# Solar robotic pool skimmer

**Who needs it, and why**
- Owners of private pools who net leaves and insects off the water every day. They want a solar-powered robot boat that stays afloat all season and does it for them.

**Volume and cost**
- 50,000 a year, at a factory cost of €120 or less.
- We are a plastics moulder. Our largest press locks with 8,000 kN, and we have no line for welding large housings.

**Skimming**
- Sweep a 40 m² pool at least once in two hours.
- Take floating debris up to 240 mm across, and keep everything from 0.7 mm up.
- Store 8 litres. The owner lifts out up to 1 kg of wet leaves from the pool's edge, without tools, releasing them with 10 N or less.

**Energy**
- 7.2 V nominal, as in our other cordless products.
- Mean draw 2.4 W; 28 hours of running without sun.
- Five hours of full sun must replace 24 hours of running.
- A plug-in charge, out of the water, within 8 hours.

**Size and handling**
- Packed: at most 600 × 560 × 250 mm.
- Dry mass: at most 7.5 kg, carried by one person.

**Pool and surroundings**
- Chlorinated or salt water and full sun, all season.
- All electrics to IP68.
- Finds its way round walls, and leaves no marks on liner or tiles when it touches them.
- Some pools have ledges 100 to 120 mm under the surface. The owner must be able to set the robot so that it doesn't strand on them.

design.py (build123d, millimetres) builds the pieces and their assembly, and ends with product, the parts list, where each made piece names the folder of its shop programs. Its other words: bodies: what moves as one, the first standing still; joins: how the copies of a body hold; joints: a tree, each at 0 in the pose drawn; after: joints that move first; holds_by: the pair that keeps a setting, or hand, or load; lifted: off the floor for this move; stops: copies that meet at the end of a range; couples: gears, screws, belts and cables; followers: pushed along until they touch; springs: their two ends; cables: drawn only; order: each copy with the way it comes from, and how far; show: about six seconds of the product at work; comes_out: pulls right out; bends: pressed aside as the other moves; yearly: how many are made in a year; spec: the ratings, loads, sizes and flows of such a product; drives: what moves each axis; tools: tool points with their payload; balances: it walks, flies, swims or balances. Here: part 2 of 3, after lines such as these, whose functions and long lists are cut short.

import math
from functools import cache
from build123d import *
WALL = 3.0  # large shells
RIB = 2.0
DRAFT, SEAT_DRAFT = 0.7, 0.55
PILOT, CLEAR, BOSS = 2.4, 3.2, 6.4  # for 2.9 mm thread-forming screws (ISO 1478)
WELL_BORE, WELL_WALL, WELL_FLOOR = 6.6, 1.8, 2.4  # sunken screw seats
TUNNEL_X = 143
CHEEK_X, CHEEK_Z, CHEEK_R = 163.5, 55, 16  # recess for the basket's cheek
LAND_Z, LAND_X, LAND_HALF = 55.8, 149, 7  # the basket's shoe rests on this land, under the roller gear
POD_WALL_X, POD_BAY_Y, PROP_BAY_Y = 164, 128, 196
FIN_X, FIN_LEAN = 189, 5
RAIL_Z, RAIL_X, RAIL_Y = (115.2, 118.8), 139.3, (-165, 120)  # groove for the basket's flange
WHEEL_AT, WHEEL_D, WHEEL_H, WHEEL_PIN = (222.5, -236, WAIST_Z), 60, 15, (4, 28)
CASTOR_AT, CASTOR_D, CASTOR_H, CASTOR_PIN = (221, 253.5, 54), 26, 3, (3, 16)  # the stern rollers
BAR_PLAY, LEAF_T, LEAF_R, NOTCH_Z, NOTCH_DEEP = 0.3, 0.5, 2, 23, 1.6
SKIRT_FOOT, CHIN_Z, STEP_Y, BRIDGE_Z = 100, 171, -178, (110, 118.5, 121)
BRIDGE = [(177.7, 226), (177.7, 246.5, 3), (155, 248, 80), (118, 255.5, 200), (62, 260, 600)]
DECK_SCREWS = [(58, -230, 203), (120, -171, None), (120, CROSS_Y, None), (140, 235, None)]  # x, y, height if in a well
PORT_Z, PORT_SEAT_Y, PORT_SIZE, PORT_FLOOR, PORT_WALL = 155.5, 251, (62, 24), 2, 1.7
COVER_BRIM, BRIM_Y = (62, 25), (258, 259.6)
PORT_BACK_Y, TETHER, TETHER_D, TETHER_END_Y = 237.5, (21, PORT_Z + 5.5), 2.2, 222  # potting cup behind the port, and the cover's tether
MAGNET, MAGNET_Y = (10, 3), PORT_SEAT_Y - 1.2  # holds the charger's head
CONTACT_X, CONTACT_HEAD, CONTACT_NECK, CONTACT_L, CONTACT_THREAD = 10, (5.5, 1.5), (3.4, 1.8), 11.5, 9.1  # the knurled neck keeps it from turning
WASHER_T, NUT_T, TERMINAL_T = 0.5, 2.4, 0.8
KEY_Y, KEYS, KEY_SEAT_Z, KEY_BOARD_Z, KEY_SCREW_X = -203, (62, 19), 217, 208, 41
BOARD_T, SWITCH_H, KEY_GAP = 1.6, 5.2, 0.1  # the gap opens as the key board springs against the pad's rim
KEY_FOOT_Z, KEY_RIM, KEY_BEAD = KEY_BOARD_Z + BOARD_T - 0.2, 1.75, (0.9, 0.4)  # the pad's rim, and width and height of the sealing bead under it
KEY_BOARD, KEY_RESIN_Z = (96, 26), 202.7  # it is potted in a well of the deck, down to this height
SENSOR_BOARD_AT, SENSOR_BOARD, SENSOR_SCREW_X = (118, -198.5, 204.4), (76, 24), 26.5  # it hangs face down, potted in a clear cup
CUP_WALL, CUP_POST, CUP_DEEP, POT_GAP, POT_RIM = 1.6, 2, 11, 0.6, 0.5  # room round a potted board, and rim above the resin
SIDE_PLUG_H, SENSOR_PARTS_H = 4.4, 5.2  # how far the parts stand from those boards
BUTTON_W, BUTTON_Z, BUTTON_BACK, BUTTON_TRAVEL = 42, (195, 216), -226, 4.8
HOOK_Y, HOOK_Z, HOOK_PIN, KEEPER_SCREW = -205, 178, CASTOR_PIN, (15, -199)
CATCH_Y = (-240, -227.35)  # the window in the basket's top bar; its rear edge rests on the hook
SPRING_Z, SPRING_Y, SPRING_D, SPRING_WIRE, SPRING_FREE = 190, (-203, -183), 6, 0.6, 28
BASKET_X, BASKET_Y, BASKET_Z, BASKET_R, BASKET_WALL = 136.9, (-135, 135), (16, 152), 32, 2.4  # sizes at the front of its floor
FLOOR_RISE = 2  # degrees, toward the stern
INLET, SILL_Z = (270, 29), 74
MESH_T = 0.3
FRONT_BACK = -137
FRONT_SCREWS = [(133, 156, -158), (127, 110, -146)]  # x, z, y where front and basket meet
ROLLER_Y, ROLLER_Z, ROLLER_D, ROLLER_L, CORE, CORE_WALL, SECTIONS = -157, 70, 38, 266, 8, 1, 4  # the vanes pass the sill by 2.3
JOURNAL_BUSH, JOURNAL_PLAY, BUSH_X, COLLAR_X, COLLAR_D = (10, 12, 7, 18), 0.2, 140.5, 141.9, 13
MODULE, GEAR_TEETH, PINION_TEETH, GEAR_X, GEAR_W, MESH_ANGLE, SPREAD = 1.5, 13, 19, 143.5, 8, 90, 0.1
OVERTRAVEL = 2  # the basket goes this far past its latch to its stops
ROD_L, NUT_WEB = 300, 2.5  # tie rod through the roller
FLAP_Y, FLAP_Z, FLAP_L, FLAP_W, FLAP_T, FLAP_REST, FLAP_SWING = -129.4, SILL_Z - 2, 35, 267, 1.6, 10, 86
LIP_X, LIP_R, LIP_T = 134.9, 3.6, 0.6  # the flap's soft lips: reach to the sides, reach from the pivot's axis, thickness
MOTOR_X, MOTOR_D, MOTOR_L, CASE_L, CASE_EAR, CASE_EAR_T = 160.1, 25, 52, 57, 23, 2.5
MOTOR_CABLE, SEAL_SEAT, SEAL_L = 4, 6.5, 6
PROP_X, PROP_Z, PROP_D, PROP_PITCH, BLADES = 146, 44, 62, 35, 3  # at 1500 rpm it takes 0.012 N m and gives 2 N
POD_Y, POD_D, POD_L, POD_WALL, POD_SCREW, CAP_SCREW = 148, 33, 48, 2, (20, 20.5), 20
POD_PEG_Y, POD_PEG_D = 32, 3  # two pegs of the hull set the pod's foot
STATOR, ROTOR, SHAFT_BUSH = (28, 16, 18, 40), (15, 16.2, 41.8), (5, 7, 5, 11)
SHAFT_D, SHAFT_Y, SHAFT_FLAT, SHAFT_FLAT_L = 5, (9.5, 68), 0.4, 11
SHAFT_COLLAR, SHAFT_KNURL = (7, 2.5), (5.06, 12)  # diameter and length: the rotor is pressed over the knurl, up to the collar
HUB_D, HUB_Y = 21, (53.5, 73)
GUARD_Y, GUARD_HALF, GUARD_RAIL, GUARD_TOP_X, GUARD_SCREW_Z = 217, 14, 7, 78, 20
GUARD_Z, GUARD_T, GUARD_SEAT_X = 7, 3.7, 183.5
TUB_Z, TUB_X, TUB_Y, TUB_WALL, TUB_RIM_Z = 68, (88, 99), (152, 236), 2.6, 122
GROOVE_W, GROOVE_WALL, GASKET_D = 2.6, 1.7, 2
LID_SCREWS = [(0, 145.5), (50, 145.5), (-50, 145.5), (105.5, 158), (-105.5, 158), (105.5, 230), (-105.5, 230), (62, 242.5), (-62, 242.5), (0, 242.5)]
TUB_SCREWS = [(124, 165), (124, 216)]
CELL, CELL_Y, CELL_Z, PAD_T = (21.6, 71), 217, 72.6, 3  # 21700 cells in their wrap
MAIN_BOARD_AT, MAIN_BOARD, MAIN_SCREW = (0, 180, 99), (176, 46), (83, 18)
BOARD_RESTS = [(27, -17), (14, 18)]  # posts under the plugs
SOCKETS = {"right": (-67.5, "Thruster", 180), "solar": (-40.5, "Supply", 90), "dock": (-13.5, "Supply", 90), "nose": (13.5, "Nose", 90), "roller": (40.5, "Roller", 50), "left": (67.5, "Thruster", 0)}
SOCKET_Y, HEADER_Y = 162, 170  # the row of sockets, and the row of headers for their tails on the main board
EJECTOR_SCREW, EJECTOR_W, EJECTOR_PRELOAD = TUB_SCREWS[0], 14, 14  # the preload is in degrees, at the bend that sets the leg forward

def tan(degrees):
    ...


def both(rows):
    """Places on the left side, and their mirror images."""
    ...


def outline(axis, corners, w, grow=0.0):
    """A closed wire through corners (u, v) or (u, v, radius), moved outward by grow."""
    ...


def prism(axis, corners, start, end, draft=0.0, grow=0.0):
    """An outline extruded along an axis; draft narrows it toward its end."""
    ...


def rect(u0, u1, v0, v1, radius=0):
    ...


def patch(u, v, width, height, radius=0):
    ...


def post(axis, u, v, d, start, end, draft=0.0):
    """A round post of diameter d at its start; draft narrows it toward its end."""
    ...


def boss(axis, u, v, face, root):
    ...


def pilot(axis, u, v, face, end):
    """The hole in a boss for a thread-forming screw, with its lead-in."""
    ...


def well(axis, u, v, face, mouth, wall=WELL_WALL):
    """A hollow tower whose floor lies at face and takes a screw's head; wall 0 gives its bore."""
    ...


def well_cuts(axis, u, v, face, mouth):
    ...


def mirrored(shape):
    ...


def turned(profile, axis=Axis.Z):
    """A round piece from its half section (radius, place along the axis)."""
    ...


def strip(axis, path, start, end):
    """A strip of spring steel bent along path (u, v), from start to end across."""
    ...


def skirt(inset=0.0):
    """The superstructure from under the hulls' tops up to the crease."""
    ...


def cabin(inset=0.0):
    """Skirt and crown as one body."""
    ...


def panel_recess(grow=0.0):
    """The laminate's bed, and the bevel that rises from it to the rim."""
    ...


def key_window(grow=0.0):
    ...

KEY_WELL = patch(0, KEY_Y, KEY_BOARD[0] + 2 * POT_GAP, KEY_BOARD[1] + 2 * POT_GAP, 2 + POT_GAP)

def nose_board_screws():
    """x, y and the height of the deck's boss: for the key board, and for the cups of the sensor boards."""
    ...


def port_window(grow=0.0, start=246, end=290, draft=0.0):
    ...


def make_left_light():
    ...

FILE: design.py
def make_right_light():
    with BuildPart() as light:
        add(mirrored(make_left_light()))
    return light.part


def make_key_pad():
    web, room, (wide, high) = KEY_SEAT_Z - 1, patch(0, KEY_Y, KEYS[0] + 2.5, KEYS[1] + 2.5, 6.25), KEY_BEAD
    with BuildPart() as pad:
        add(key_window(-0.4) & cabin(-0.4))
        add(prism("z", patch(0, KEY_Y, 0.9, 30), KEY_SEAT_Z, 230), mode=Mode.SUBTRACT)
        add(prism("z", room, KEY_SEAT_Z, KEY_FOOT_Z, 0, KEY_RIM))
        add(prism("z", room, KEY_BOARD_Z, web), mode=Mode.SUBTRACT)
        add(band(room, (KEY_RIM - wide) / 2, (KEY_RIM + wide) / 2, KEY_FOOT_Z, KEY_FOOT_Z - high, 30))
        add([post("z", side * KEYS[0] / 4, KEY_Y, 5, KEY_SEAT_Z, KEY_BOARD_Z + BOARD_T + SWITCH_H + KEY_GAP, 5) for side in (1, -1)])
    return pad.part


def make_key_potting():
    """Poured into the well while the deck lies on its back; the key pad's rim keeps it from the switches"""
    board_top = KEY_BOARD_Z + BOARD_T
    with BuildPart() as resin:
        add(prism("z", KEY_WELL, KEY_RESIN_Z, 228, SEAT_DRAFT, -0.02) & cabin(WALL + 0.05))
        add([panel_recess(WALL + 0.05), Pos(0, KEY_Y, KEY_BOARD_Z) * make_key_board()], mode=Mode.SUBTRACT)
        add(prism("z", patch(0, KEY_Y, KEYS[0] + 6, KEYS[1] + 6, 8), board_top - 0.3, 228), mode=Mode.SUBTRACT)
        add([prism("z", patch(x, KEY_Y + y, *size), KEY_BOARD_Z, KEY_BOARD_Z - SIDE_PLUG_H) for (x, y), size in zip(KEY_PLUGS.values(), ((12, 7), (7, 10), (7, 10)))], mode=Mode.SUBTRACT)  # the plugs' room
        for x, y, z in nose_board_screws()[0]:
            add([boss("z", x, y, z, 228), post("z", x, y, 5.6, KEY_BOARD_Z - 2.4, z)], mode=Mode.SUBTRACT)
    return resin.part


CUP_ROOM = patch(0, 0, SENSOR_BOARD[0] + 2 * POT_GAP, SENSOR_BOARD[1] + 2 * POT_GAP, 2 + POT_GAP)


def cup_posts():
    return [boss("z", x, y, 0, -CUP_POST - 0.5) for x, y in BOARD_HOLES["sensor"]]


def make_sensor_cup():
    """Clear, so that the board's LEDs light the corner window through it; z = 0 is the board's back"""
    with BuildPart() as cup:
        add(prism("z", CUP_ROOM, -CUP_POST - CUP_WALL, CUP_DEEP, -1, CUP_WALL))
        fillet(cup.edges().group_by(Axis.Z)[0], 1.2)
        add(prism("z", CUP_ROOM, -CUP_POST, CUP_DEEP + 1, -1), mode=Mode.SUBTRACT)
        add(cup_posts())
        with Locations(*BOARD_HOLES["sensor"]):
            Hole(CLEAR / 2)
    return cup.part


def make_sensor_potting():
    """Covers the board and its mated plugs, and shuts the ends of their leads"""
    with BuildPart() as resin:
        add(prism("z", CUP_ROOM, -CUP_POST, CUP_DEEP - POT_RIM, -1))
        add([prism("z", patch(0, 0, *SENSOR_BOARD, 2), 0, BOARD_T + SENSOR_PARTS_H), *cup_posts()], mode=Mode.SUBTRACT)
    return resin.part


PORT_FLOOR_Y = PORT_SEAT_Y - PORT_FLOOR


def port_cup():
    return port_window(-PORT_WALL - 0.1, PORT_FLOOR_Y, PORT_BACK_Y - 1, -0.6)


def port_bosses():
    """In the cup: the ring round the magnet, and the tube in which the tether slides."""
    return [post("y", 0, PORT_Z, MAGNET[0] + 2.5, PORT_FLOOR_Y + 0.1, MAGNET_Y - MAGNET[1], 1), post("y", *TETHER, 5.6, PORT_FLOOR_Y + 0.1, PORT_BACK_Y, 0.6)]


def make_port_surround():
    top, low = PORT_Z + 16.5, PORT_Z - 16
    with BuildPart() as surround:
        add((prism("y", [(53, top, 1), (-53, top, 1), (-44, low, 8), (44, low, 8)], 245, 270) & skirt(-1.9)) - skirt(-0.05))
        add(port_window(-0.12, PORT_BACK_Y, 262, -0.6) & skirt(-1))
        add([port_window(-PORT_WALL, PORT_SEAT_Y, 262, -0.6), port_cup()], mode=Mode.SUBTRACT)
        add(port_bosses())
        add(prism("y", patch(0, PORT_Z - 6.6, 8, 1.6, 0.5), PORT_SEAT_Y - 0.1, PORT_SEAT_Y + 2.5, 2))  # key: the charger's head seats one way up only
        add([post("y", side * CONTACT_X, PORT_Z, CONTACT_NECK[0] - 0.1, 245, 255) for side in (1, -1)], mode=Mode.SUBTRACT)
        add([post("y", 0, PORT_Z, MAGNET[0] + 0.1, MAGNET_Y, 245, -0.6), post("y", *TETHER, TETHER_D + 0.3, PORT_BACK_Y - 0.1, 255, -SEAT_DRAFT)], mode=Mode.SUBTRACT)
    return surround.part


def make_port_cover():
    """Pressed into the port, it keeps the contacts dry. A fingernail gets under its brim, and it hangs on its tether while she charges."""
    (back, face), r, end = BRIM_Y, TETHER_D / 2, TETHER_END_Y
    with BuildPart() as cover:
        add(port_window(-1.45, PORT_SEAT_Y, back))
        chamfer(cover.edges().group_by(Axis.Y)[0], 0.6)
        add(prism("y", patch(0, PORT_Z, *COVER_BRIM, 8), back, face))
        fillet(cover.edges().group_by(Axis.Y)[-1], 0.8)
        add(port_window(-4, PORT_SEAT_Y, face - 2.5), mode=Mode.SUBTRACT)
        add(Pos(TETHER[0], 0, TETHER[1]) * turned([(0, end), (0.8, end), (r + 0.45, end + 2.5), (r + 0.45, end + 3), (r, end + 3.8), (r, face - 2), (0, face - 2)], Axis.Y))
        add(Pos(0, face, PORT_Z) * turned([(8.4, 0.1), (8.7, -0.6), (9.3, -0.6), (9.6, 0.1)], Axis.Y), mode=Mode.SUBTRACT)
    return cover.part


def make_port_potting():
    """Buries the nuts, the terminals, the magnet and the end of the lead's jacket"""
    with BuildPart() as resin:
        add(port_cup() & prism("y", patch(0, PORT_Z, 80, 40), PORT_BACK_Y + POT_RIM, PORT_SEAT_Y))
        add(port_bosses(), mode=Mode.SUBTRACT)
        for side in (1, -1):
            add([post("y", side * CONTACT_X, PORT_Z, 7.1, PORT_FLOOR_Y, PORT_SEAT_Y - CONTACT_L),
                 prism("y", rect(side * CONTACT_X, side * (CONTACT_X + 11), PORT_Z - 1.75, PORT_Z + 1.75), TERMINAL_Y, TERMINAL_Y - 3.45)], mode=Mode.SUBTRACT)
    return resin.part


def make_magnet():
    with BuildPart() as magnet:
        Cylinder(MAGNET[0] / 2, MAGNET[1], align=(Align.CENTER, Align.CENTER, Align.MIN))
        chamfer(magnet.edges().filter_by(GeomType.CIRCLE), 0.2)
    return magnet.part


# Each ring terminal is clamped between two nuts with a wave washer, so no contact pressure goes through the plastic
TERMINAL_Y = PORT_FLOOR_Y - WASHER_T - NUT_T


def make_contact():
    (d, h), (neck, deep) = CONTACT_HEAD, CONTACT_NECK
    with BuildPart() as contact:
        with BuildSketch(Plane.XZ):
            Polygon((0, h), (d / 2 - 0.3, h), (d / 2, h - 0.3), (d / 2, 0), (neck / 2, 0), (neck / 2, -deep), (1.5, -deep - 0.2), (1.5, 0.35 - CONTACT_L), (1.15, -CONTACT_L), (0, -CONTACT_L), align=None)
        revolve(axis=Axis.Z)
    return contact.part


def make_ring_terminal():
    with BuildPart() as terminal:
        with BuildSketch():
            Circle(3)
            Rectangle(3.4, 9, align=(Align.CENTER, Align.MIN))
            Circle(1.6, mode=Mode.SUBTRACT)
        extrude(amount=TERMINAL_T)
        add(post("y", 0, 1.7, 3.4, 5, 11))
    return terminal.part


# ---------------------------------------------------------------- basket latch
def make_button():
    face = rect(-BUTTON_W / 2, BUTTON_W / 2, *BUTTON_Z, 3)
    with BuildPart() as button:
        add(prism("y", face, BUTTON_BACK, -260, 0.5) & cabin())
        add(prism("y", face, BUTTON_BACK, -260, 0.7, -RIB) & cabin(2.2), mode=Mode.SUBTRACT)
        add(prism("y", rect(-1.2, 1.2, BUTTON_Z[0] + 0.7, BUTTON_Z[0] + 6), HOOK_Y - 5.36, -260, -0.5) & cabin(1))
        add([prism("y", rect(side * (BUTTON_W / 2 - 1), side * (BUTTON_W / 2 + 2.4), 199, 209), BUTTON_BACK, BUTTON_BACK - 3) for side in (1, -1)])
    return button.part


HOOK_SIDE = [(-241, 182.5, 1), (-241, 175), (-229, 165.5), (-226.8, 165.5), (-231, 175, 0.5), (SPRING_Y[0], 175), (SPRING_Y[0], 201, 1.5), (HOOK_Y - 6.2, 201, 1.9), (HOOK_Y - 3, 192, 4), (HOOK_Y - 4, 184, 3)]


def make_hook():
    with BuildPart() as hook:
        add(prism("x", HOOK_SIDE, -1.9, 1.9))
        add([post("x", HOOK_Y, HOOK_Z, 7.2, 0, side * 5, 1) for side in (1, -1)])
        add(post("y", 0, SPRING_Z, 3.8, SPRING_Y[0] - 0.5, SPRING_Y[0] + 4, 5))
        add(post("x", HOOK_Y, HOOK_Z, HOOK_PIN[0] + 0.25, -7, 7), mode=Mode.SUBTRACT)
    return hook.part


def make_pin_keeper():
    x, y = KEEPER_SCREW
    plan = [(5.3, HOOK_Y - 4), (x + 4.5, HOOK_Y - 4, 2), (x + 4.5, y + 4.5, 2), (-x - 4.5, y + 4.5, 2), (-x - 4.5, HOOK_Y - 4, 2), (-5.3, HOOK_Y - 4), (-5.3, y - 0.5, 1), (5.3, y - 0.5, 1)]
    with BuildPart() as keeper:
        add(prism("z", plan, 0, RIB))
        with Locations((x, y), (-x, y)):
            Hole(CLEAR / 2)
    return keeper.part


def make_latch_spring():
    with BuildPart() as spring:
        with BuildSketch():
            Circle(SPRING_D / 2)
            Circle(SPRING_D / 2 - SPRING_WIRE, mode=Mode.SUBTRACT)
        extrude(amount=SPRING_Y[1] - SPRING_Y[0])
    return spring.part


# ---------------------------------------------------------------- circuit boards
BATTERY_PLUG = (0, 15)
KEY_PLUGS = {"main": (18, -7), "left": (29, 7), "right": (-29, 7)}
SENSOR_PLUGS = {"bus": (-34, 0), "send": (-19, 0), "hear": (19, 0)}  # the board's +x points outboard
BOARD_HOLES = {"main": [(a * MAIN_SCREW[0], b * MAIN_SCREW[1]) for a in (1, -1) for b in (1, -1)], "key": [(KEY_SCREW_X, 0), (-KEY_SCREW_X, 0)],
               "sensor": [(SENSOR_SCREW_X, 0), (-SENSOR_SCREW_X, 0)]}


def bare_board(size, holes):
    with BuildPart() as board:
        with BuildSketch():
            RectangleRounded(*size, 2)
            with Locations(*holes):
                Circle(CLEAR / 2, mode=Mode.SUBTRACT)
        extrude(amount=BOARD_T)
    return board.part


def make_main_board():
    return bare_board(MAIN_BOARD, BOARD_HOLES["main"])


def make_key_board():
    return bare_board(KEY_BOARD, BOARD_HOLES["key"])


def make_sensor_board():
    return bare_board(SENSOR_BOARD, BOARD_HOLES["sensor"])


# ================================================================ basket
def basket_lean(z):
    return (z - BASKET_Z[0]) * tan(DRAFT)


def basket_length(inset=0.0):
    """The room between the planes of the basket's front and rear wall."""
    (fore, aft), low, high = BASKET_Y, -20, 200
    return prism("x", [(fore + inset - basket_lean(low), low), (aft - inset + basket_lean(low), low), (aft - inset + basket_lean(high), high), (fore + inset - basket_lean(high), high)], -200, 200)


def basket_trough(inset):
    """Floor and side walls, without ends."""
    side = [(BASKET_X - inset, BASKET_Z[0] + inset, BASKET_R - inset), (BASKET_X - inset + basket_lean(200), 200)]
    rise = Vector(0, 1, tan(FLOOR_RISE))
    section = outline("y", side + [(-c[0], *c[1:]) for c in reversed(side)], BASKET_Y[0])
    return Solid.extrude(Face(section.translate(rise * -65)), rise * 400)


def basket_room(inset):
    return basket_trough(inset) & basket_length(inset)


def honeycomb():
    cell = [(0, -27, 3), (18, -16, 3), (18, 16, 3), (0, 27, 3), (-18, 16, 3), (-18, -16, 3)]
    places = [((k - (count - 1) / 2) * 40, (row - 2) * 48) for row, count in enumerate((5, 4, 5, 4, 5)) for k in range(count)]
    return [prism("z", [(x + u, y + v, r) for u, v, r in cell], BASKET_Z[0] - 1, BASKET_Z[0] + 14) for x, y in places]


# Rear wall: windows, a framed grille in the middle, a ladder of cells on each side, and two pads
REAR_WINDOWS = [*[patch(*window, 4) for window in both([(51, 51, 50, 20), (99, 51, 24, 20), (29, 72, 51, 15), (86, 72, 51, 15), (29, 95, 51, 19)])],
                *[patch(x, 40 + 6 * row, wide, 4, 1) for x, wide in both([(4.25, 6.5), (12.75, 6.5), (81.5, 4)]) for row in range(4)]]
REAR_PADS = [patch(0, 48.5, 46, 28, 2), *[patch(x, 35, 10, 9, 2) for x in (53, -53)]]


def make_basket():
    low, high = BASKET_Z
    flange = RAIL_Z[0] + 0.3, RAIL_Z[1] - 0.3
    side = [(TUNNEL_X - 0.7, flange[0], 0.8), (TUNNEL_X - 0.7, flange[1], 0.8), (BASKET_X + basket_lean(flange[1]), flange[1]), (BASKET_X + basket_lean(flange[1]) - 0.32, high)]
    (ear_x, ear_z, _), fore, aft = FRONT_SCREWS[0], *BASKET_Y
    with BuildPart() as basket:
        add(basket_trough(0) & prism("z", patch(0, 0, 300, 300), 0, RAIL_Z[0] + 1))
        add(prism("y", side + [(-c[0], *c[1:]) for c in reversed(side)], -150, 150))
        add([prism("y", [(way * (ear_x - 16), high - 1), (way * (ear_x + 4.6), high - 1), (way * (ear_x + 4.4), ear_z + 5.5, 4), (way * (ear_x - 6), ear_z + 5.5, 4)], -150, fore + 5) for way in (1, -1)])
        add(basket_length(), mode=Mode.INTERSECT)
        add(basket_room(BASKET_WALL).fuse(prism("y", rect(-140, 140, high, 170), -150, -100) & basket_length(BASKET_WALL)), mode=Mode.SUBTRACT)
        add([boss("y", x, z, y, fore - 0.5) for x, z, y in both(FRONT_SCREWS)])
        add([pilot("y", x, z, y, fore - 1) for x, z, y in both(FRONT_SCREWS)], mode=Mode.SUBTRACT)
        rest = FLAP_Z + 20 * tan(FLAP_REST) - FLAP_T / 2 - 0.03  # the flap lies on two ribs
        add([prism("z", rect(way * 127, way * 137.5, FLAP_Y + 20, FLAP_Y + 21.4), rest, low, -0.5) & basket_room(1) for way in (1, -1)])
        slots = [patch(way * x, z, wide, 10, 3) for way in (1, -1) for x, z, wide in ((31, 31, 50), (89.5, 31, 46), (31, 53, 50), (91.5, 53, 50))]
        add([prism("y", corners, fore - 5, fore + 4) for corners in slots + [patch(0, SILL_Z + INLET[1] / 2, *INLET, 2)]], mode=Mode.SUBTRACT)
        add([prism("y", corners, aft - 1, aft + 1) for corners in REAR_PADS])
        add([prism("y", corners, aft - 4, aft + 5) for corners in REAR_WINDOWS] + honeycomb(), mode=Mode.SUBTRACT)
        add(flap_pin_holes() + [MESH_PLACES[name] * mesh(name) for name in MESHES], mode=Mode.SUBTRACT)
    return basket.part


def flap_pin_holes():
    return [post("x", FLAP_Y, FLAP_Z, 3.3, way * (BASKET_X - 3), way * 200) for way in (1, -1)]


MESHES = {"floor": rect(-103, 103, -128, 128, 4), "front": [(-115, 21, 2), (115, 21, 2), (124, 33, 2), (124, 61, 2), (-124, 61, 2), (-124, 33, 2)], "rear": rect(-115, 115, 32, 108, 3)}
MESH_PLACES = {"floor": Pos(0, 0, BASKET_Z[0] + BASKET_WALL - BASKET_Y[0] * tan(FLOOR_RISE)) * Rot(FLOOR_RISE, 180, 0),
               "front": Pos(0, BASKET_Y[0] + BASKET_WALL - basket_lean(0), 0) * Rot(90 + DRAFT, 0, 0),
               "rear": Pos(0, BASKET_Y[1] - BASKET_WALL + basket_lean(0), 0) * Rot(90 - DRAFT, 180, 0)}


def mesh(which):
    """Nylon cloth with openings of 0.55, drawn as a closed sheet"""
    with BuildPart() as cloth:
        add(prism("z", MESHES[which], 0, MESH_T))
    return cloth.part


def make_floor_mesh():
    return mesh("floor")


def make_front_mesh():
    return mesh("front")


def make_rear_mesh():
    return mesh("rear")


CHEEK_ROWS = [(45, -203), (78, -217), (111, -227), (144, -229), (177, -213)]  # height, y where the cheek meets the bow
BROW_BAR_X, FRONT_WALL = 140, 2.5


def cheek(depth):
    """What lies behind the left cheek, at least depth under its skin."""
    wires = []
    for z, y in CHEEK_ROWS:
        throat = INLET[0] / 2 + depth
        edge = [Vector(169, y - 2 + 1.25 * depth, z), Vector(throat + 0.9, y + 21 + 0.5 * depth, z), Vector(throat + 0.5, -168, z)]
        back = [edge[-1], Vector(throat, FRONT_BACK + 1, z), Vector(175, FRONT_BACK + 1, z), Vector(175, edge[0].Y, z), edge[0]]
        wires.append(Wire([Edge.make_bezier(*edge), *(Edge.make_line(a, b) for a, b in zip(back, back[1:]))]))
    return Solid.make_loft(wires)


def brow_bar(depth):
    """The bar under the deck's nose, whose underside roofs the way to the inlet."""
    wires, top = [], CHIN_Z - 0.7 - depth
    for x in range(-150, 151, 75):
        y = -245 + 15 * (x / 150) ** 2 + depth
        section = [(y, top - 1.1, 1.5 - 0.4 * depth), (y + 0.6, 162.5 + 0.7 * depth, 1.5 - 0.4 * depth), (y + 4.5 - 0.4 * depth, 160.5 + 0.9 * depth), (y + 8 - 0.4 * depth, 151 + 0.9 * depth, 4),
                   (-196, 144 + depth, 30), (FRONT_BACK + 5, 139 + depth), (FRONT_BACK + 5, top)]
        wires.append(outline("x", section, x))
    half = BROW_BAR_X - 1.3 * depth
    plan = [(half + 0.36 * depth, FRONT_BACK + depth), (half, -212), (half - 1, -228 + depth, 9 - depth), (100, -253 + depth)]
    return Solid.make_loft(wires) & prism("z", plan + [(-c[0], *c[1:]) for c in reversed(plan)], 130, 175)


def bush_seats():
    return [post("x", ROLLER_Y, ROLLER_Z, JOURNAL_BUSH[1] - 0.08, way * 133, way * 200) for way in (1, -1)]


def shoe():
    """Slides up the left hull's land and carries the tooth force, which sets the gears' centre distance"""
    sole, wall = LAND_Z + 0.06, INLET[0] / 2 + 1.5
    plate = [(ROLLER_Y - LAND_HALF, sole), (ROLLER_Y + LAND_HALF - 2, sole), (ROLLER_Y + LAND_HALF + 1, sole + 0.9), (ROLLER_Y + LAND_HALF + 1, sole + RIB), (ROLLER_Y - LAND_HALF, sole + RIB)]
    ribs = [prism("x", rect(y - 0.9, y + 0.9, sole + 1, ROLLER_Z - 6.5), wall, COLLAR_X - 1.5, SEAT_DRAFT) for y in (ROLLER_Y - 3.5, ROLLER_Y + 3.5)]
    return prism("x", plate, wall, LAND_X, SEAT_DRAFT, (TUNNEL_X - wall) * tan(SEAT_DRAFT)).fuse(*ribs)

def make_basket_front():
    (well_x, well_z, well_y), (lug_x, lug_z, lug_y) = FRONT_SCREWS
    edge = [(120, CHEEK_Z + 0.1), (CHEEK_X - 0.7, CHEEK_Z + 0.7, CHEEK_R - 0.7), (CHEEK_X - 0.7, 164, 6), (150, 168.3), (120, 168.7)]
    with BuildPart() as front:
        side = (cheek(0) & prism("y", edge, -240, FRONT_BACK)) - cheek(FRONT_WALL)
        side = side.fuse(post("x", ROLLER_Y, ROLLER_Z, 16, BUSH_X, INLET[0] / 2 + 1.5, -1), prism("y", rect(lug_x - 5, INLET[0] / 2 + 1.5, lug_z - 6, lug_z + 6, 1), lug_y, lug_y - WELL_FLOOR))
        add([side, mirrored(side), brow_bar(0)])
        add(shoe())
        add(brow_bar(FRONT_WALL), mode=Mode.SUBTRACT)
        add([well("y", way * well_x, well_z, well_y, -250) & brow_bar(FRONT_WALL / 2) for way in (1, -1)])
        add([cut for way in (1, -1) for cut in well_cuts("y", way * well_x, well_z, well_y, -250)], mode=Mode.SUBTRACT)
        add([post("y", way * lug_x, lug_z, CLEAR, lug_y + 1, lug_y - 4) for way in (1, -1)] + bush_seats() + [catch_window()], mode=Mode.SUBTRACT)
        add([prism("y", patch(way * 66, CHIN_Z, 24, 7, 1), -250, -240.5) for way in (1, -1)], mode=Mode.SUBTRACT)
    return front.part


def catch_window():
    return prism("z", rect(-3.5, 3.5, *CATCH_Y, 0.8), CHIN_Z - 5.2, 220)


def make_flap():
    """A weir that lies along +y from its pivot. The flow lays it down, its float lifts its edge out of still water, and back-flow shuts it."""
    with BuildPart() as flap:
        add(prism("z", rect(-FLAP_W / 2, FLAP_W / 2, 1, FLAP_L, 0.9), -FLAP_T / 2, FLAP_T / 2))
        add(end_lips(), mode=Mode.SUBTRACT)
        add([post("x", 0, 0, 5.8, way * (FLAP_W / 2 - 14), way * (FLAP_W / 2 + 1)) for way in (1, -1)])
        add(post("x", 0, 0, 3.4, -FLAP_W / 2 + 13, FLAP_W / 2 - 13))
        add(flap_bores(), mode=Mode.SUBTRACT)
    return flap.part


def flap_bores():
    return [post("x", 0, 0, 3.1, way * (FLAP_W / 2 - 12.5), way * 200) for way in (1, -1)]


def end_lips():
    """Let into the flap's upper face; they widen toward its edge, as the basket does toward its rim."""
    return [prism("z", [(way * (LIP_X - 4.5), 2), (way * (LIP_X + 0.05), 2), (way * (LIP_X + 0.2), 32), (way * (LIP_X - 4.5), 32)], FLAP_T / 2 - LIP_T, FLAP_T / 2) for way in (1, -1)]


def make_flap_lips():
    """Moulded onto the flap: one lip along the pivot, which points at the front wall when the flap is shut, and one along each end."""
    fin, corner = [(-1.4, 0.85), (-0.3, LIP_R), (0.3, LIP_R), (1.4, 0.85)], [(0, 0.7), (0, LIP_R - 0.1), (2.6, 3), (7, 0.7)]
    with BuildPart() as lips:
        add([prism("x", fin, -LIP_X, LIP_X), *end_lips(), *[prism("x", corner, way * (LIP_X - 4), way * LIP_X) for way in (1, -1)]])
        add([post("x", 0, 0, 3.4, -125, 125), *[post("x", 0, 0, 5.8, way * (FLAP_W / 2 - 14), way * 200) for way in (1, -1)]], mode=Mode.SUBTRACT)
    return lips.part


FLAP_FLOAT = rect(-124, 124, 13, 25, 2)


def make_flap_float():
    with BuildPart() as foam:
        add(prism("z", FLAP_FLOAT, 0, PAD_T))
    return foam.part


# ---------------------------------------------------------------- intake roller; its axis is x, and its top runs aft to lift leaves into the inlet
VANE_L, VANE_T, VANE_SLOTS, VANE_BORE = ROLLER_L / SECTIONS - 0.1, 1.8, 7, CORE - 0.3
ROD_BORE = 3.3


def make_roller_core():
    with BuildPart() as core:
        with BuildSketch(Plane.YZ):
            Rectangle(CORE, CORE)
            Rectangle(CORE - 2 * CORE_WALL, CORE - 2 * CORE_WALL, mode=Mode.SUBTRACT)
        extrude(amount=ROLLER_L / 2, both=True)
    return core.part


def vane_slots(axis, end=2):
    return [prism(axis, patch((k - (VANE_SLOTS - 1) / 2) * VANE_L / VANE_SLOTS, way * 12.5, 3.6, 8, 1.5), -2, end) for way in (1, -1) for k in range(VANE_SLOTS)]


def make_vanes():
    with BuildPart() as vanes:
        with BuildSketch(Plane.YZ):
            RectangleRounded(CORE + 3.6, CORE + 3.6, 2.4)
            SlotOverall(ROLLER_D, VANE_T)
            SlotOverall(ROLLER_D, VANE_T, rotation=90)
            Rectangle(VANE_BORE, VANE_BORE, mode=Mode.SUBTRACT)
        extrude(amount=VANE_L / 2, both=True)
        add(vane_slots("y") + vane_slots("z"), mode=Mode.SUBTRACT)
    return vanes.part


def spur_wheel(teeth, phase):
    """Involute teeth, 20 degrees, each thinned by 0.1; a tooth points phase degrees from +y."""
    pitch = MODULE * teeth / 2
    base, tip, root = pitch * math.cos(math.radians(20)), pitch + MODULE, pitch - 1.25 * MODULE
    involute = lambda r: math.tan(a := math.acos(min(base / r, 1))) - a
    half = lambda r: (math.pi * MODULE / 2 - 0.1) / (2 * pitch) + involute(pitch) - involute(r)
    at = lambda r, angle: Vector(GEAR_X, r * math.cos(angle), r * math.sin(angle))
    edges, step = [], 2 * math.pi / teeth
    for k in range(teeth):
        mid = math.radians(phase) + k * step
        up, down = ([at(r, mid + way * half(r)) for r in (base, pitch + 0.2 * MODULE, tip)] for way in (-1, 1))
        edges += [Edge.make_line(at(root, mid - half(base) * 1.08), up[0]), Edge.make_three_point_arc(*up), Edge.make_line(up[2], down[2]), Edge.make_three_point_arc(*down[::-1]),
                  Edge.make_line(down[0], at(root, mid + half(base) * 1.08)), Edge.make_line(at(root, mid + half(base) * 1.08), at(root, mid + step - half(base) * 1.08))]
    return Solid.extrude(Face(Wire(edges)), (GEAR_W, 0, 0))


def journal(outer):
    """A square spigot that drives the core, and the journal that runs in the bush, out to x = outer."""
    r, start, across = (JOURNAL_BUSH[0] - JOURNAL_PLAY) / 2, ROLLER_L / 2, CORE - 2 * CORE_WALL - 0.15
    square = patch(0, 0, across, across, 0.7)
    spigot = Solid.make_loft([outline("x", square, start - along_x, -less) for along_x, less in ((0, 0), (11, 11 * tan(SEAT_DRAFT)), (12, 0.3))], ruled=True)
    return spigot.fuse(turned([(0, start), (r - 0.5, start), (r - 0.09, start + 0.4), (r, outer), (0, outer)], Axis.X))


def journal_bore(outer):
    tip = ROLLER_L / 2 - 12
    return turned([(0, tip), (ROD_BORE / 2, tip), (ROD_BORE / 2, tip + 2), (ROD_BORE / 2 + 0.25, outer), (0, outer)], Axis.X)


def make_roller_gear():
    with BuildPart() as gear:
        add([spur_wheel(GEAR_TEETH, MESH_ANGLE), journal(COLLAR_X), post("x", 0, 0, COLLAR_D, COLLAR_X, GEAR_X)])  # the collar keeps the teeth clear of the bush's flange
        add([journal_bore(COLLAR_X + NUT_WEB), post("x", 0, 0, 11.6, GEAR_X + GEAR_W, COLLAR_X + NUT_WEB, 2)], mode=Mode.SUBTRACT)
    return gear.part


def make_roller_stub():
    with BuildPart() as stub:
        add([journal(COLLAR_X), post("x", 0, 0, 16, COLLAR_X, COLLAR_X + NUT_WEB)])
        add(journal_bore(COLLAR_X + NUT_WEB), mode=Mode.SUBTRACT)
    return stub.part


def make_tie_rod():
    with BuildPart() as rod:
        Cylinder(1.5, ROD_L, align=(Align.CENTER, Align.CENTER, Align.MAX))
    return rod.part


def flanged_bush(bore, outside, length, flange):
    with BuildPart() as bush:
        with BuildSketch(Plane.XZ):
            Polygon((bore / 2, 1 - length), (outside / 2 - 0.3, 1 - length), (outside / 2, 1.5 - length), (outside / 2, 0), (flange / 2, 0), (flange / 2, 1), (bore / 2 + 0.3, 1), (bore / 2, 0.7), align=None)
        revolve(axis=Axis.Z)
    return bush.part


def make_roller_bush():
    return flanged_bush(*JOURNAL_BUSH)


# ================================================================ roller drive; its axis is x
def d_shaft(d, flat, start, end):
    return post("x", 0, 0, d, start, end) & prism("x", rect(-d, d / 2 - flat, -d, d), start, end)


def make_pinion():
    with BuildPart() as pinion:
        add(spur_wheel(PINION_TEETH, MESH_ANGLE + 180 + 180 / PINION_TEETH))
        add(turned([(4, GEAR_X), (10.4, GEAR_X), (10.2, GEAR_X + GEAR_W - 2.4), (4.2, GEAR_X + GEAR_W - 2.4)], Axis.X), mode=Mode.SUBTRACT)
        add([d_shaft(4.1, 0.5, GEAR_X, GEAR_X + GEAR_W), post("x", 0, 0, 4.8, GEAR_X + GEAR_W, GEAR_X + GEAR_W - 0.4, 45)], mode=Mode.SUBTRACT)
    return pinion.part


def make_roller_motor():
    """25 mm brushless spur gearmotor; its face has a 7 mm pilot and two M3 holes 17 apart."""
    with BuildPart() as motor:
        add(turned([(2.05, -2.5), (3.5, -2.5), (3.5, 0), (MOTOR_D / 2, 0), (MOTOR_D / 2, 21), (12.2, 21), (12.2, MOTOR_L), (3.2, MOTOR_L), (3.2, MOTOR_L + 2), (0, MOTOR_L + 2), (0, 4), (2.05, 4)], Axis.X))
        add([post("x", 0, way * 8.5, 2.5, 0, 5) for way in (1, -1)], mode=Mode.SUBTRACT)
    return motor.part


CLIP, CLIP_X = (3.2, 7, 0.6), GEAR_X - 0.15  # DIN 6799: groove, outside, thickness


def make_roller_motor_shaft():
    shoulder, groove = GEAR_X + GEAR_W - MOTOR_X + 0.05, CLIP_X - MOTOR_X
    with BuildPart() as shaft:
        add([post("x", 0, 0, 4, 3.95, shoulder), d_shaft(4, 0.5, shoulder, groove - 2)])
        add(post("x", 0, 0, 5, groove, groove - CLIP[2] - 0.05) - post("x", 0, 0, CLIP[0], groove, groove - 1), mode=Mode.SUBTRACT)
    return shaft.part


def make_clip():
    groove, outside, thick = CLIP
    with BuildPart() as clip:
        with BuildSketch():
            Circle(outside / 2)
            Circle(groove / 2, mode=Mode.SUBTRACT)
            Rectangle(outside, 0.85 * groove, align=(Align.MIN, Align.CENTER), mode=Mode.SUBTRACT)
        extrude(amount=thick)
    return clip.part


def ear_plate(start, end):
    return prism("x", [(CASE_EAR + 4.5, -4.5, 4), (CASE_EAR + 4.5, 4.5, 4), (0, 18.5, 15), (-CASE_EAR - 4.5, 4.5, 4), (-CASE_EAR - 4.5, -4.5, 4), (0, -18.5, 15)], start, end)


def make_motor_case():
    r = MOTOR_D / 2
    with BuildPart() as case:
        add(ear_plate(CASE_L - CASE_EAR_T, CASE_L))
        add(turned([(0, -7), (7.4, -7), (7.5, -2.5), (r + 1.3, -2.5), (r + 2.1, -1.7), (r + 2.8, CASE_L), (0, CASE_L)], Axis.X))
        add(turned([(0, -7), (5.8, -7), (5.4, -6.5), (5.35, -2.5), (3.6, -2.5), (3.6, 0), (r + 0.1, 0), (r + 0.65, CASE_L - 2.2), (13.8, CASE_L - 2.2), (13.8, CASE_L - 0.3), (14.1, CASE_L), (0, CASE_L)], Axis.X), mode=Mode.SUBTRACT)
        add([post("x", 0, way * 8.5, 2.35, 0, 3.5, 1) for way in (1, -1)])  # pegs take the motor's torque
        add([post("x", way * CASE_EAR, 0, CLEAR, CASE_L - 3, CASE_L) for way in (1, -1)], mode=Mode.SUBTRACT)
    return case.part


def make_motor_cap():
    with BuildPart() as cap:
        add(ear_plate(CASE_L, CASE_L + CASE_EAR_T))
        add(turned([(10.8, CASE_L), (10.9, MOTOR_L + 0.1), (12.1, MOTOR_L + 0.1), (12.55, MOTOR_L + 1), (12.6, CASE_L)], Axis.X))
        add([boss("x", way * CASE_EAR, 0, CASE_L + 10, CASE_L + 1) for way in (1, -1)] + [post("x", 0, 0, SEAL_SEAT + 4, CASE_L + 1, CASE_L + SEAL_L + 1.5, 1)])
        add([pilot("x", way * CASE_EAR, 0, CASE_L, CASE_L + 9) for way in (1, -1)] + [post("x", 0, 0, MOTOR_CABLE + 0.3, CASE_L, CASE_L + SEAL_L + 2)], mode=Mode.SUBTRACT)
        add(post("x", 0, 0, SEAL_SEAT, CASE_L + SEAL_L, CASE_L - 1, -SEAT_DRAFT), mode=Mode.SUBTRACT)
    return cap.part


def make_cable_seal():
    """Its two ribs are squeezed by a quarter between cap and cable; a pull on the cable seats it on the cap's lip."""
    bore, r = MOTOR_CABLE / 2, SEAL_SEAT / 2
    ribs = [(r + out, CASE_L + start + along_x) for start in (0.3, 3.3) for out, along_x in ((0, 0), (0.4, 0.7), (0.4, 1.5), (0, 2.2))]
    with BuildPart() as seal:
        add(turned([(bore, CASE_L), (r, CASE_L), *ribs, (r, CASE_L + SEAL_L), (bore, CASE_L + SEAL_L)], Axis.X))
    return seal.part


def make_shaft_seal():
    with BuildPart() as seal:
        add(turned([(5.5, -2.5), (5.5, -6.5), (4.5, -6.5), (4.5, -3.6), (3.1, -3.6), (2.8, -6), (1.95, -5.6), (2.4, -2.5)], Axis.X))
    return seal.part


def make_o_ring():
    with BuildPart() as o_ring:
        Torus(13.25, 0.75)
    return o_ring.part


# ================================================================ thrusters; their axis is y, from the pod's nose
POD_CABLE_X, STATOR_CABLE_X = 9, 11  # the lead comes through the pod's nose, and enters the stator clear of the rotor


def make_pod():
    r, bore, foot = POD_D / 2, STATOR[0] / 2 + 0.03, POD_WALL_X - PROP_X
    with BuildPart() as pod:
        with BuildSketch():
            with BuildLine():
                FilletPolyline((0, 0), (r - 0.7, 0), (r, POD_L), radius=5)
                Polyline((r, POD_L), (0, POD_L), (0, 0))
            make_face()
        revolve(axis=Axis.Y)
        add(prism("y", rect(foot - 2.5, foot, -POD_SCREW[1] - 5, POD_SCREW[1] + 5, 1), POD_L, POD_SCREW[0] - 7, 0.5))
        add(prism("y", rect(foot - 6, foot - 1, -7, 7), POD_L, POD_SCREW[0] - 7, 0.5))
        add([post("y", 0, way * CAP_SCREW, 7.6, POD_L, POD_L - 10, 1) for way in (1, -1)])
        room = [(5.6, POD_WALL), (11, POD_WALL), (bore - 1, 4.5), (bore - 0.8, STATOR[2]), (bore, STATOR[2]), (bore + 0.22, STATOR[3]), (bore + 0.4, STATOR[3] + 1), (bore + 0.5, POD_L), (0, POD_L),
                (0, POD_WALL), (2.8, POD_WALL), (2.95, 9), (SHAFT_BUSH[1] / 2 - 0.05, 9), (SHAFT_BUSH[1] / 2, 13.7), (SHAFT_BUSH[1] / 2 + 0.3, 14), (5.4, 14)]
        add(turned(room, Axis.Y), mode=Mode.SUBTRACT)
        add([pilot("y", 0, way * CAP_SCREW, POD_L, POD_L - 8.5) for way in (1, -1)] + [post("y", POD_CABLE_X, 0, 4.2, -1, 3)] + pod_screw_holes(), mode=Mode.SUBTRACT)
    return pod.part


def pod_screw_holes():
    """For the screws and the hull's pegs."""
    return [post("x", y, way * POD_SCREW[1], CLEAR, POD_WALL_X - PROP_X - 3, 60) for y in (POD_SCREW[0], POD_PEG_Y) for way in (1, -1)]


def make_pod_cap():
    with BuildPart() as cap:
        with BuildSketch(Plane.XZ.offset(-POD_L)):
            Circle(POD_D / 2)
            SlotCenterToCenter(2 * CAP_SCREW, 7.6, rotation=90)
        extrude(amount=-2.4)
        add([turned([(12.7, POD_L), (12.8, POD_L - 3), (14.1, POD_L - 3), (14.4, POD_L - 2.5), (14.4, POD_L)], Axis.Y), post("y", 0, 0, 11, POD_L, POD_L - 4, 1)])
        add([post("y", 0, 0, SHAFT_BUSH[1], POD_L - 4, POD_L + 3, SEAT_DRAFT), post("y", 0, 0, SHAFT_BUSH[1] + 0.6, POD_L - 4, POD_L - 3.65, 45)], mode=Mode.SUBTRACT)
        add([post("y", 0, way * CAP_SCREW, CLEAR, POD_L - 1, POD_L + 3) for way in (1, -1)], mode=Mode.SUBTRACT)
        add([post("y", way * 9, 0, 2, POD_L - 1, POD_L + 3) for way in (1, -1)], mode=Mode.SUBTRACT)  # water comes in to the bushes
    return cap.part


def tube(outside, bore, start, end):
    return turned([(bore / 2, start), (outside / 2 - 0.4, start), (outside / 2, start + 0.4), (outside / 2, end), (bore / 2, end)], Axis.Y)


def make_stator():
    return tube(*STATOR)


def make_rotor():
    with BuildPart() as rotor:
        add(tube(ROTOR[0], SHAFT_D, *ROTOR[1:]))
        add(post("y", 0, 0, SHAFT_COLLAR[0] + 0.4, COLLAR_Y, ROTOR[2]), mode=Mode.SUBTRACT)
    return rotor.part


def make_shaft_bush():
    return flanged_bush(*SHAFT_BUSH)


def make_thrust_washer():
    with BuildPart() as washer:
        Cylinder(5, 1, align=(Align.CENTER, Align.CENTER, Align.MIN))
        Hole(2.65)
    return washer.part


SHAFT_L, SHAFT_RUN, SHAFT_THREAD, SHAFT_DRILL = SHAFT_Y[1] - SHAFT_Y[0], SHAFT_D - 0.1, 7, 9.5
COLLAR_Y = ROTOR[2] - SHAFT_COLLAR[1] - 0.5  # the collar's front face; it lies sunk in the rotor


def shaft_outline(run):
    """Radius and z of the shaft's side, from the rotor's end, with journals of diameter run."""
    (collar, thick), (knurl, long), seat = SHAFT_COLLAR, SHAFT_KNURL, COLLAR_Y - SHAFT_Y[1]
    return [(run / 2 - 0.3, -SHAFT_L), (run / 2, 0.3 - SHAFT_L), (run / 2, seat - long - 0.5), (knurl / 2, seat - long), (knurl / 2, seat), (collar / 2, seat),
            (collar / 2, seat + thick), (run / 2, seat + thick), (run / 2, -0.3), (run / 2 - 0.3, 0)]


def make_shaft():
    """Its axis is z, and z = 0 is the end that takes the propeller's screw."""
    with BuildPart() as shaft:
        with BuildSketch(Plane.XZ):
            Polygon((0, -SHAFT_L), *shaft_outline(SHAFT_RUN), (0, 0), align=None)
        revolve(axis=Axis.Z)
        add(turned([(0, 0), (1.5, 0), (1.5, -SHAFT_THREAD), (1.25, -SHAFT_THREAD), (1.25, -SHAFT_DRILL), (0, -SHAFT_DRILL - 0.45)]), mode=Mode.SUBTRACT)
        add(prism("z", rect(SHAFT_D / 2 - SHAFT_FLAT, 5, -5, 5), 0, -SHAFT_FLAT_L), mode=Mode.SUBTRACT)
    return shaft.part


BLADE = [(-6.5, 7), (-15.5, 21, 9), (-7, PROP_D / 2 + 0.2, 11), (9.5, PROP_D / 2 - 0.2, 10), (14.5, 19, 9), (6.5, 7)]  # seen along the axis


def screw_surface(ahead, behind):
    """A slab on the blade's twisted face, which stands along +z."""
    middle, wires = sum(HUB_Y) / 2 - 0.5, []
    for r in (5, 12, 19, 26, 33):
        slope = PROP_PITCH / (2 * math.pi * math.hypot(r, 9))
        wires.append(outline("z", [(-20, middle - 20 * slope - ahead), (20, middle + 20 * slope - ahead), (20, middle + 20 * slope + behind), (-20, middle - 20 * slope + behind)], r))
    return Solid.make_loft(wires)


def round_blades(shape):
    return [shape.rotate(Axis.Y, 180 + 360 * k / BLADES) for k in range(BLADES)]


@cache
def make_left_propeller():
    fore, aft = HUB_Y
    with BuildPart() as propeller:
        add(turned([(0, fore), (HUB_D / 2, fore), (HUB_D / 2 - 0.18, aft - 2), (HUB_D / 2 - 1.5, aft), (0, aft)], Axis.Y))
        add(round_blades(screw_surface(0.95, 0.95) & prism("y", BLADE, 40, 90)))
        add(turned([(4.4, fore), (HUB_D / 2 - 1.8, fore), (HUB_D / 2 - 2.1, aft - 2.4), (5.4, aft - 2.4), (4.7, aft - 6)], Axis.Y), mode=Mode.SUBTRACT)
        seat = SHAFT_Y[1] - SHAFT_FLAT_L + 0.5
        flat = prism("y", rect(SHAFT_D / 2 - SHAFT_FLAT + 0.02, 5, -5, 5), SHAFT_Y[1], seat, SEAT_DRAFT)
        add([post("y", 0, 0, SHAFT_D, SHAFT_Y[1], fore, -SEAT_DRAFT) - flat, post("y", 0, 0, SHAFT_D + 1.1, fore, fore + 0.5, 45),
             post("y", 0, 0, 3.3, SHAFT_Y[1], aft), post("y", 0, 0, 6.4, SHAFT_Y[1] + 2, aft, -2)], mode=Mode.SUBTRACT)
    return propeller.part


def make_right_propeller():
    with BuildPart() as propeller:
        add(mirrored(make_left_propeller()))
    return propeller.part


def guard_line(depth):
    """The guard's section, depth above its underside, from the box to the fin."""
    high, low = TUB_Z - GUARD_T + depth, GUARD_Z + depth
    return [(GUARD_TOP_X - 7, high), (85 + 0.6 * depth, high, 2 + depth), (120.5 + 0.6 * depth, low, 12 - depth), (FIN_X - 0.7 - 1.32 * depth, low, 4.5 - 0.95 * depth),
            (FIN_X - 0.05 - 26 * tan(FIN_LEAN) - 0.8 * depth, 26)]


def guard_screw_hole():
    return post("x", 0, GUARD_SCREW_Z, CLEAR, GUARD_SEAT_X - 1.5, 230)


def make_guard():
    with BuildPart() as guard:
        add(prism("y", guard_line(0) + guard_line(GUARD_T)[::-1], -GUARD_HALF, GUARD_HALF))
        add(prism("z", rect(60, 200, -GUARD_HALF, GUARD_HALF), GUARD_Z - 0.5, 70, DRAFT), mode=Mode.INTERSECT)
        add(prism("z", rect(90, 180, GUARD_RAIL - GUARD_HALF, GUARD_HALF - GUARD_RAIL, 4), GUARD_Z - 0.5, 70, -DRAFT), mode=Mode.SUBTRACT)
        gusset = prism("y", [(GUARD_TOP_X - 1, TUB_Z - 3), (86.5, TUB_Z - 3), (112.5, 22)], -GUARD_HALF, GUARD_HALF)
        add([gusset & prism("z", patch(95, way * (GUARD_HALF - GUARD_RAIL / 2), 50, 2.4), TUB_Z, 20, 0.6) for way in (1, -1)])
        add([post("z", GUARD_TOP_X, 0, CLEAR, TUB_Z - 5, TUB_Z + 1), guard_screw_hole()], mode=Mode.SUBTRACT)
    return guard.part


# ================================================================ electronics box
RIM = rect(-TUB_X[1] + 2.4, TUB_X[1] - 2.4, TUB_Y[0] + 2.4, TUB_Y[1] - 2.4, 6)
GROOVE_Z, LID_T, HUMP_Z = BRIDGE_Z[0] + 3.2, 2.6, CELL_Z + CELL[1] + 2
GASKET_ROOM = 0.75 * GASKET_D  # between the groove's floor and the lid's tongue
PACK = patch(0, CELL_Y, 4 * CELL[0], CELL[0], CELL[0] / 2 - 0.1)
BATTERY_PAD = patch(0, 0, 4 * CELL[0] - 8, CELL[0] - 6, 6)


def tub_body(inset):
    low = rect(-TUB_X[0], TUB_X[0], TUB_Y[0] + 3, TUB_Y[1] - 3, 8.5)
    high = rect(-TUB_X[1], TUB_X[1], *TUB_Y, 8.5)
    wires = [outline("z", low, TUB_Z + inset, -0.9 * inset), outline("z", high, BRIDGE_Z[0], -inset)]
    return Solid.make_loft(wires + [outline("z", high, TUB_RIM_Z + 1, 0.2 - inset)] * bool(inset), ruled=True)


def band(corners, inner, outer, start, end, draft):
    """A wall round an outline, thinner toward its end."""
    return prism("z", corners, start, end, draft, outer) - prism("z", corners, start, end, -draft, inner)


def tub_plan():
    stop = BASKET_Y[1] + basket_lean(BRIDGE_Z[0] + TUB_WALL) + OVERTRAVEL - 0.1  # two tabs stop the basket at the ends of its side walls
    half = [(131.5, 142, 2), (133.5, stop, 2), (143, stop, 2), (147, 142, 2), (POD_WALL_X - 0.5, 142, 6), (POD_WALL_X - 0.5, PROP_BAY_Y + 3, 2), (BRIDGE[0][0], PROP_BAY_Y + 3, 7), *BRIDGE[1:]]
    return half + [(-c[0], *c[1:]) for c in reversed(half)]


def make_tub():
    """Its flange is the roof over the propellers and the bridge between the sterns."""
    deck, (bx, by, bz), floor = BRIDGE_Z[0] + TUB_WALL, MAIN_BOARD_AT, TUB_Z + TUB_WALL
    with BuildPart() as tub:
        add(prism("z", tub_plan(), BRIDGE_Z[1] - 0.1, BRIDGE_Z[0], 1))
        add([prism("z", tub_plan(), deck, 120, -1, -2.4), prism("z", rect(-190, 190, 130, PROP_BAY_Y + 12), deck, 120, -3)], mode=Mode.SUBTRACT)
        add([tub_body(0), prism("z", RIM, TUB_RIM_Z, deck - 1, -DRAFT, GROOVE_W + 2 * GROOVE_WALL)])
        add([boss("z", x, y, TUB_RIM_Z, deck - 1) for x, y in LID_SCREWS])
        x, y, z = BRIDGE[0][0] - 0.3, BRIDGE[1][1] - 3.2, BRIDGE_Z[0]  # haunches round the arch between the fins
        haunch = prism("y", [(x - 16, z + 0.3), (x - 1.6, z - 0.3, 11), (x - 1.2, z - 14), (x - 0.15, z - 14), (x, z + 1), (x - 16, z + 1)], y - 3, y + 1)
        haunch &= prism("x", [(y - 2.2, z + 1), (y - 2, z - 15), (y - 0.2, z - 15), (y, z + 1)], 150, 190)
        add([haunch, mirrored(haunch)])
        add([tub_body(TUB_WALL), band(RIM, GROOVE_WALL - 0.1, GROOVE_WALL + GROOVE_W + 0.1, TUB_RIM_Z, GROOVE_Z, DRAFT)], mode=Mode.SUBTRACT)
        inner = tub_body(TUB_WALL / 2)
        add([boss("z", bx + x, by + y, bz, floor - 1) & inner for x, y in BOARD_HOLES["main"]] + [boss("z", way * GUARD_TOP_X, GUARD_Y, floor + 7.5, floor - 1) for way in (1, -1)])
        add([post("z", bx + x, by + y, 3.2, bz, floor - 1, -DRAFT) for x, y in both(BOARD_RESTS)])
        add(band(PACK, 0.3, 2.2, floor - 1, floor + 16, 0.6) & inner)  # cradle of the battery
        add([pilot("z", x, y, TUB_RIM_Z, deck + 0.5) for x, y in LID_SCREWS] + [pilot("z", bx + x, by + y, bz, floor + 4) for x, y in BOARD_HOLES["main"]], mode=Mode.SUBTRACT)
        add([pilot("z", way * GUARD_TOP_X, GUARD_Y, TUB_Z, floor + 5.5) for way in (1, -1)], mode=Mode.SUBTRACT)
        add([post("z", x, y, CLEAR, 105, 115) for x, y in both(TUB_SCREWS)] + [post("z", way * 30, 252, 4, 105, 115) for way in (1, -1)], mode=Mode.SUBTRACT)
        add([post("z", x, y, 7, 105, 115) for x, y, _ in both(DECK_SCREWS[-1:])], mode=Mode.SUBTRACT)  # a driver reaches the deck's rear screws through these
    return tub.part


VENT_AT = (75, 215)


def make_lid():
    top, groove = TUB_RIM_Z + LID_T, GROOVE_WALL + GROOVE_W / 2
    with BuildPart() as lid:
        add(prism("z", rect(-110, 110, 141.3, 246.7, 9), TUB_RIM_Z, top))
        add(prism("z", PACK, top - 1, HUMP_Z + 2.2, 2, 4.4))
        fillet(lid.faces().sort_by(Axis.Z)[-1].edges(), 2.5)
        add(band(RIM, groove - 1.05, groove + 1.05, TUB_RIM_Z, GROOVE_Z + GASKET_ROOM, 1))  # the tongue squeezes the gasket by a quarter
        add(prism("z", PACK, TUB_RIM_Z, HUMP_Z, 2, 2.2), mode=Mode.SUBTRACT)
        holes = [(x, y, CLEAR) for x, y in LID_SCREWS] + [(x, SOCKET_Y, SOCKET_THREAD + 0.2) for x, _, _ in SOCKETS.values()] + [(*VENT_AT, 3)]
        add([post("z", x, y, d, TUB_RIM_Z - 1, top + 1) for x, y, d in holes], mode=Mode.SUBTRACT)
    return lid.part


def make_gasket():
    with BuildPart() as gasket:
        path = outline("z", RIM, GROOVE_Z + GASKET_ROOM / 2, GROOVE_WALL + GROOVE_W / 2)
        with BuildSketch(Plane(path @ 0, z_dir=path % 0)):
            Circle(GASKET_D / 2)
        sweep(path=path)
    return gasket.part


def make_battery():
    """Four upright 21700 cells in their wrap, with the protection board on their front."""
    with BuildPart() as battery:
        with BuildSketch():
            with GridLocations(CELL[0], 0, 4, 1):
                Circle(CELL[0] / 2)
            Rectangle(3 * CELL[0], CELL[0] / 2)
        extrude(amount=CELL[1])
        add(prism("z", patch(0, -CELL[0] / 2 + 1, 56, 5.5), CELL[1] - 36, CELL[1] - 22))
    return battery.part


def make_battery_pad():
    with BuildPart() as pad:
        add(prism("z", BATTERY_PAD, 0, PAD_T))
    return pad.part


# M8 circular connectors, IEC 61076-2-104: a socket that is fitted from the rear, and an angled plug with a threaded ring
SOCKET_THREAD, SOCKET_FLANGE, SOCKET_FACE, SOCKET_TAIL, SOCKET_RING = 10, 13, 8, 5, 1  # the sealing ring as squeezed
SOCKET_NUT = (12, 2.5)
PLUG_THREAD, PLUG_REACH, PLUG_BODY, PLUG_TURN, PLUG_ARM = 8, 6.5, 11, 19, 24
SOCKET_Z = TUB_RIM_Z - SOCKET_RING
PLUG_Z = SOCKET_Z + SOCKET_FACE - PLUG_REACH


def make_socket():
    """z = 0 is its flange's seat."""
    floor = SOCKET_FACE - PLUG_REACH
    with BuildPart() as socket:
        add(turned([(0, -SOCKET_TAIL), (4.5, -SOCKET_TAIL), (4.5, -2), (SOCKET_FLANGE / 2, -2), (SOCKET_FLANGE / 2, 0), (SOCKET_THREAD / 2, 0), (SOCKET_THREAD / 2, SOCKET_FACE - 0.4),
                    (SOCKET_THREAD / 2 - 0.4, SOCKET_FACE), (PLUG_THREAD / 2, SOCKET_FACE), (PLUG_THREAD / 2, floor), (2.7, floor), (2.7, SOCKET_FACE - 0.5), (0, SOCKET_FACE - 0.5)]))
    return socket.part


def make_socket_ring():
    with BuildPart() as washer:
        Cylinder(SOCKET_FLANGE / 2, 1.2 * SOCKET_RING)
        Hole(SOCKET_THREAD / 2 + 0.05)
    return washer.part


def make_socket_nut():
    with BuildPart() as nut:
        with BuildSketch():
            RegularPolygon(SOCKET_NUT[0] / 2, 6, major_radius=False)
            Circle(SOCKET_THREAD / 2, mode=Mode.SUBTRACT)
        extrude(amount=SOCKET_NUT[1])
    return nut.part


def make_plug():
    """z = 0 is the front of its ring, and the lead leaves along +x."""
    r, ring = PLUG_BODY / 2, PLUG_THREAD / 2
    with BuildPart() as plug:
        add(turned([(2.8, 0), (ring - 0.4, 0), (ring, 0.4), (ring, PLUG_REACH + 0.5), (5, PLUG_REACH + 0.5), (5, 11), (r, 11.1), (r, PLUG_TURN + r - 1), (r - 1, PLUG_TURN + r),
                    (0, PLUG_TURN + r), (0, PLUG_REACH), (2.8, PLUG_REACH)]))
        add(Pos(0, 0, PLUG_TURN) * turned([(0, 0), (r - 0.5, 0), (r - 0.5, PLUG_ARM - 9), (3.5, PLUG_ARM), (2.3, PLUG_ARM), (2.3, PLUG_ARM - 8), (0, PLUG_ARM - 8)], Axis.X))
    return plug.part


def make_vent_patch():
    with BuildPart() as membrane:
        Cylinder(5, 0.3, align=(Align.CENTER, Align.CENTER, Align.MIN))
    return membrane.part


EJECTOR_Y, EJECTOR_Z = 139.2, BRIDGE_Z[0] - LEAF_T / 2  # its knee, under the edge of the tub's flange
EJECTOR_PATH = [(EJECTOR_SCREW[1] + 5, EJECTOR_Z), (EJECTOR_Y, EJECTOR_Z), (EJECTOR_Y, 116.5), (136.73, 146), (139.6, 151)]


def make_ejector_spring():
    """Presses on the basket's stiff rear corner and pops it out when the hook lifts"""
    with BuildPart() as spring:
        add(strip("x", EJECTOR_PATH, -EJECTOR_W / 2, EJECTOR_W / 2))
        add(post("z", 0, EJECTOR_SCREW[1], CLEAR, EJECTOR_Z - 1, EJECTOR_Z + 1), mode=Mode.SUBTRACT)
    return spring.part


# ================================================================ standard parts
def pan_screw(d, length, head, point):
    with BuildPart() as screw:
        add(turned([(0, 2.4), (1.7, 2.4), (head / 2, 1.3), (head / 2, 0), (d / 2, 0), (d / 2, point - length), (d / 2 - point / 2, -length), (0, -length)]))
        add([prism("z", patch(0, 0, *size), 2.4, 1) for size in ((2.8, 0.7), (0.7, 2.8))], mode=Mode.SUBTRACT)
    return screw.part


def make_long_screw():
    return pan_screw(2.9, 13, 5.5, 2.3)


def make_screw():
    return pan_screw(2.9, 9.5, 5.5, 2.3)


def make_propeller_screw():
    return pan_screw(3, 8, 5.6, 0.4)


def make_nut():
    with BuildPart() as nut:
        with BuildSketch():
            RegularPolygon(2.75, 6, major_radius=False)
        extrude(amount=2.4)
        add(turned([(0, 2.4), (2.6, 2.4), (2.6, 3.6), (2.2, 4), (0, 4)]))  # collar round the nylon insert
        Hole(1.5)
    return nut.part


def make_plain_nut():
    with BuildPart() as nut:
        with BuildSketch():
            RegularPolygon(2.75, 6, major_radius=False)
            Circle(1.5, mode=Mode.SUBTRACT)
        extrude(amount=NUT_T)
    return nut.part


def make_washer():
    with BuildPart() as washer:
        Cylinder(3.5, WASHER_T, align=(Align.CENTER, Align.CENTER, Align.MIN))
        Hole(1.6)
    return washer.part


def dowel(d, length):
    with BuildPart() as pin:
        Cylinder(d / 2, length, align=(Align.CENTER, Align.CENTER, Align.MIN))
        chamfer(pin.edges().filter_by(GeomType.CIRCLE), d / 10)
    return pin.part


def make_wheel_pin():
    return dowel(*WHEEL_PIN)


def make_pin():
    return dowel(*CASTOR_PIN)
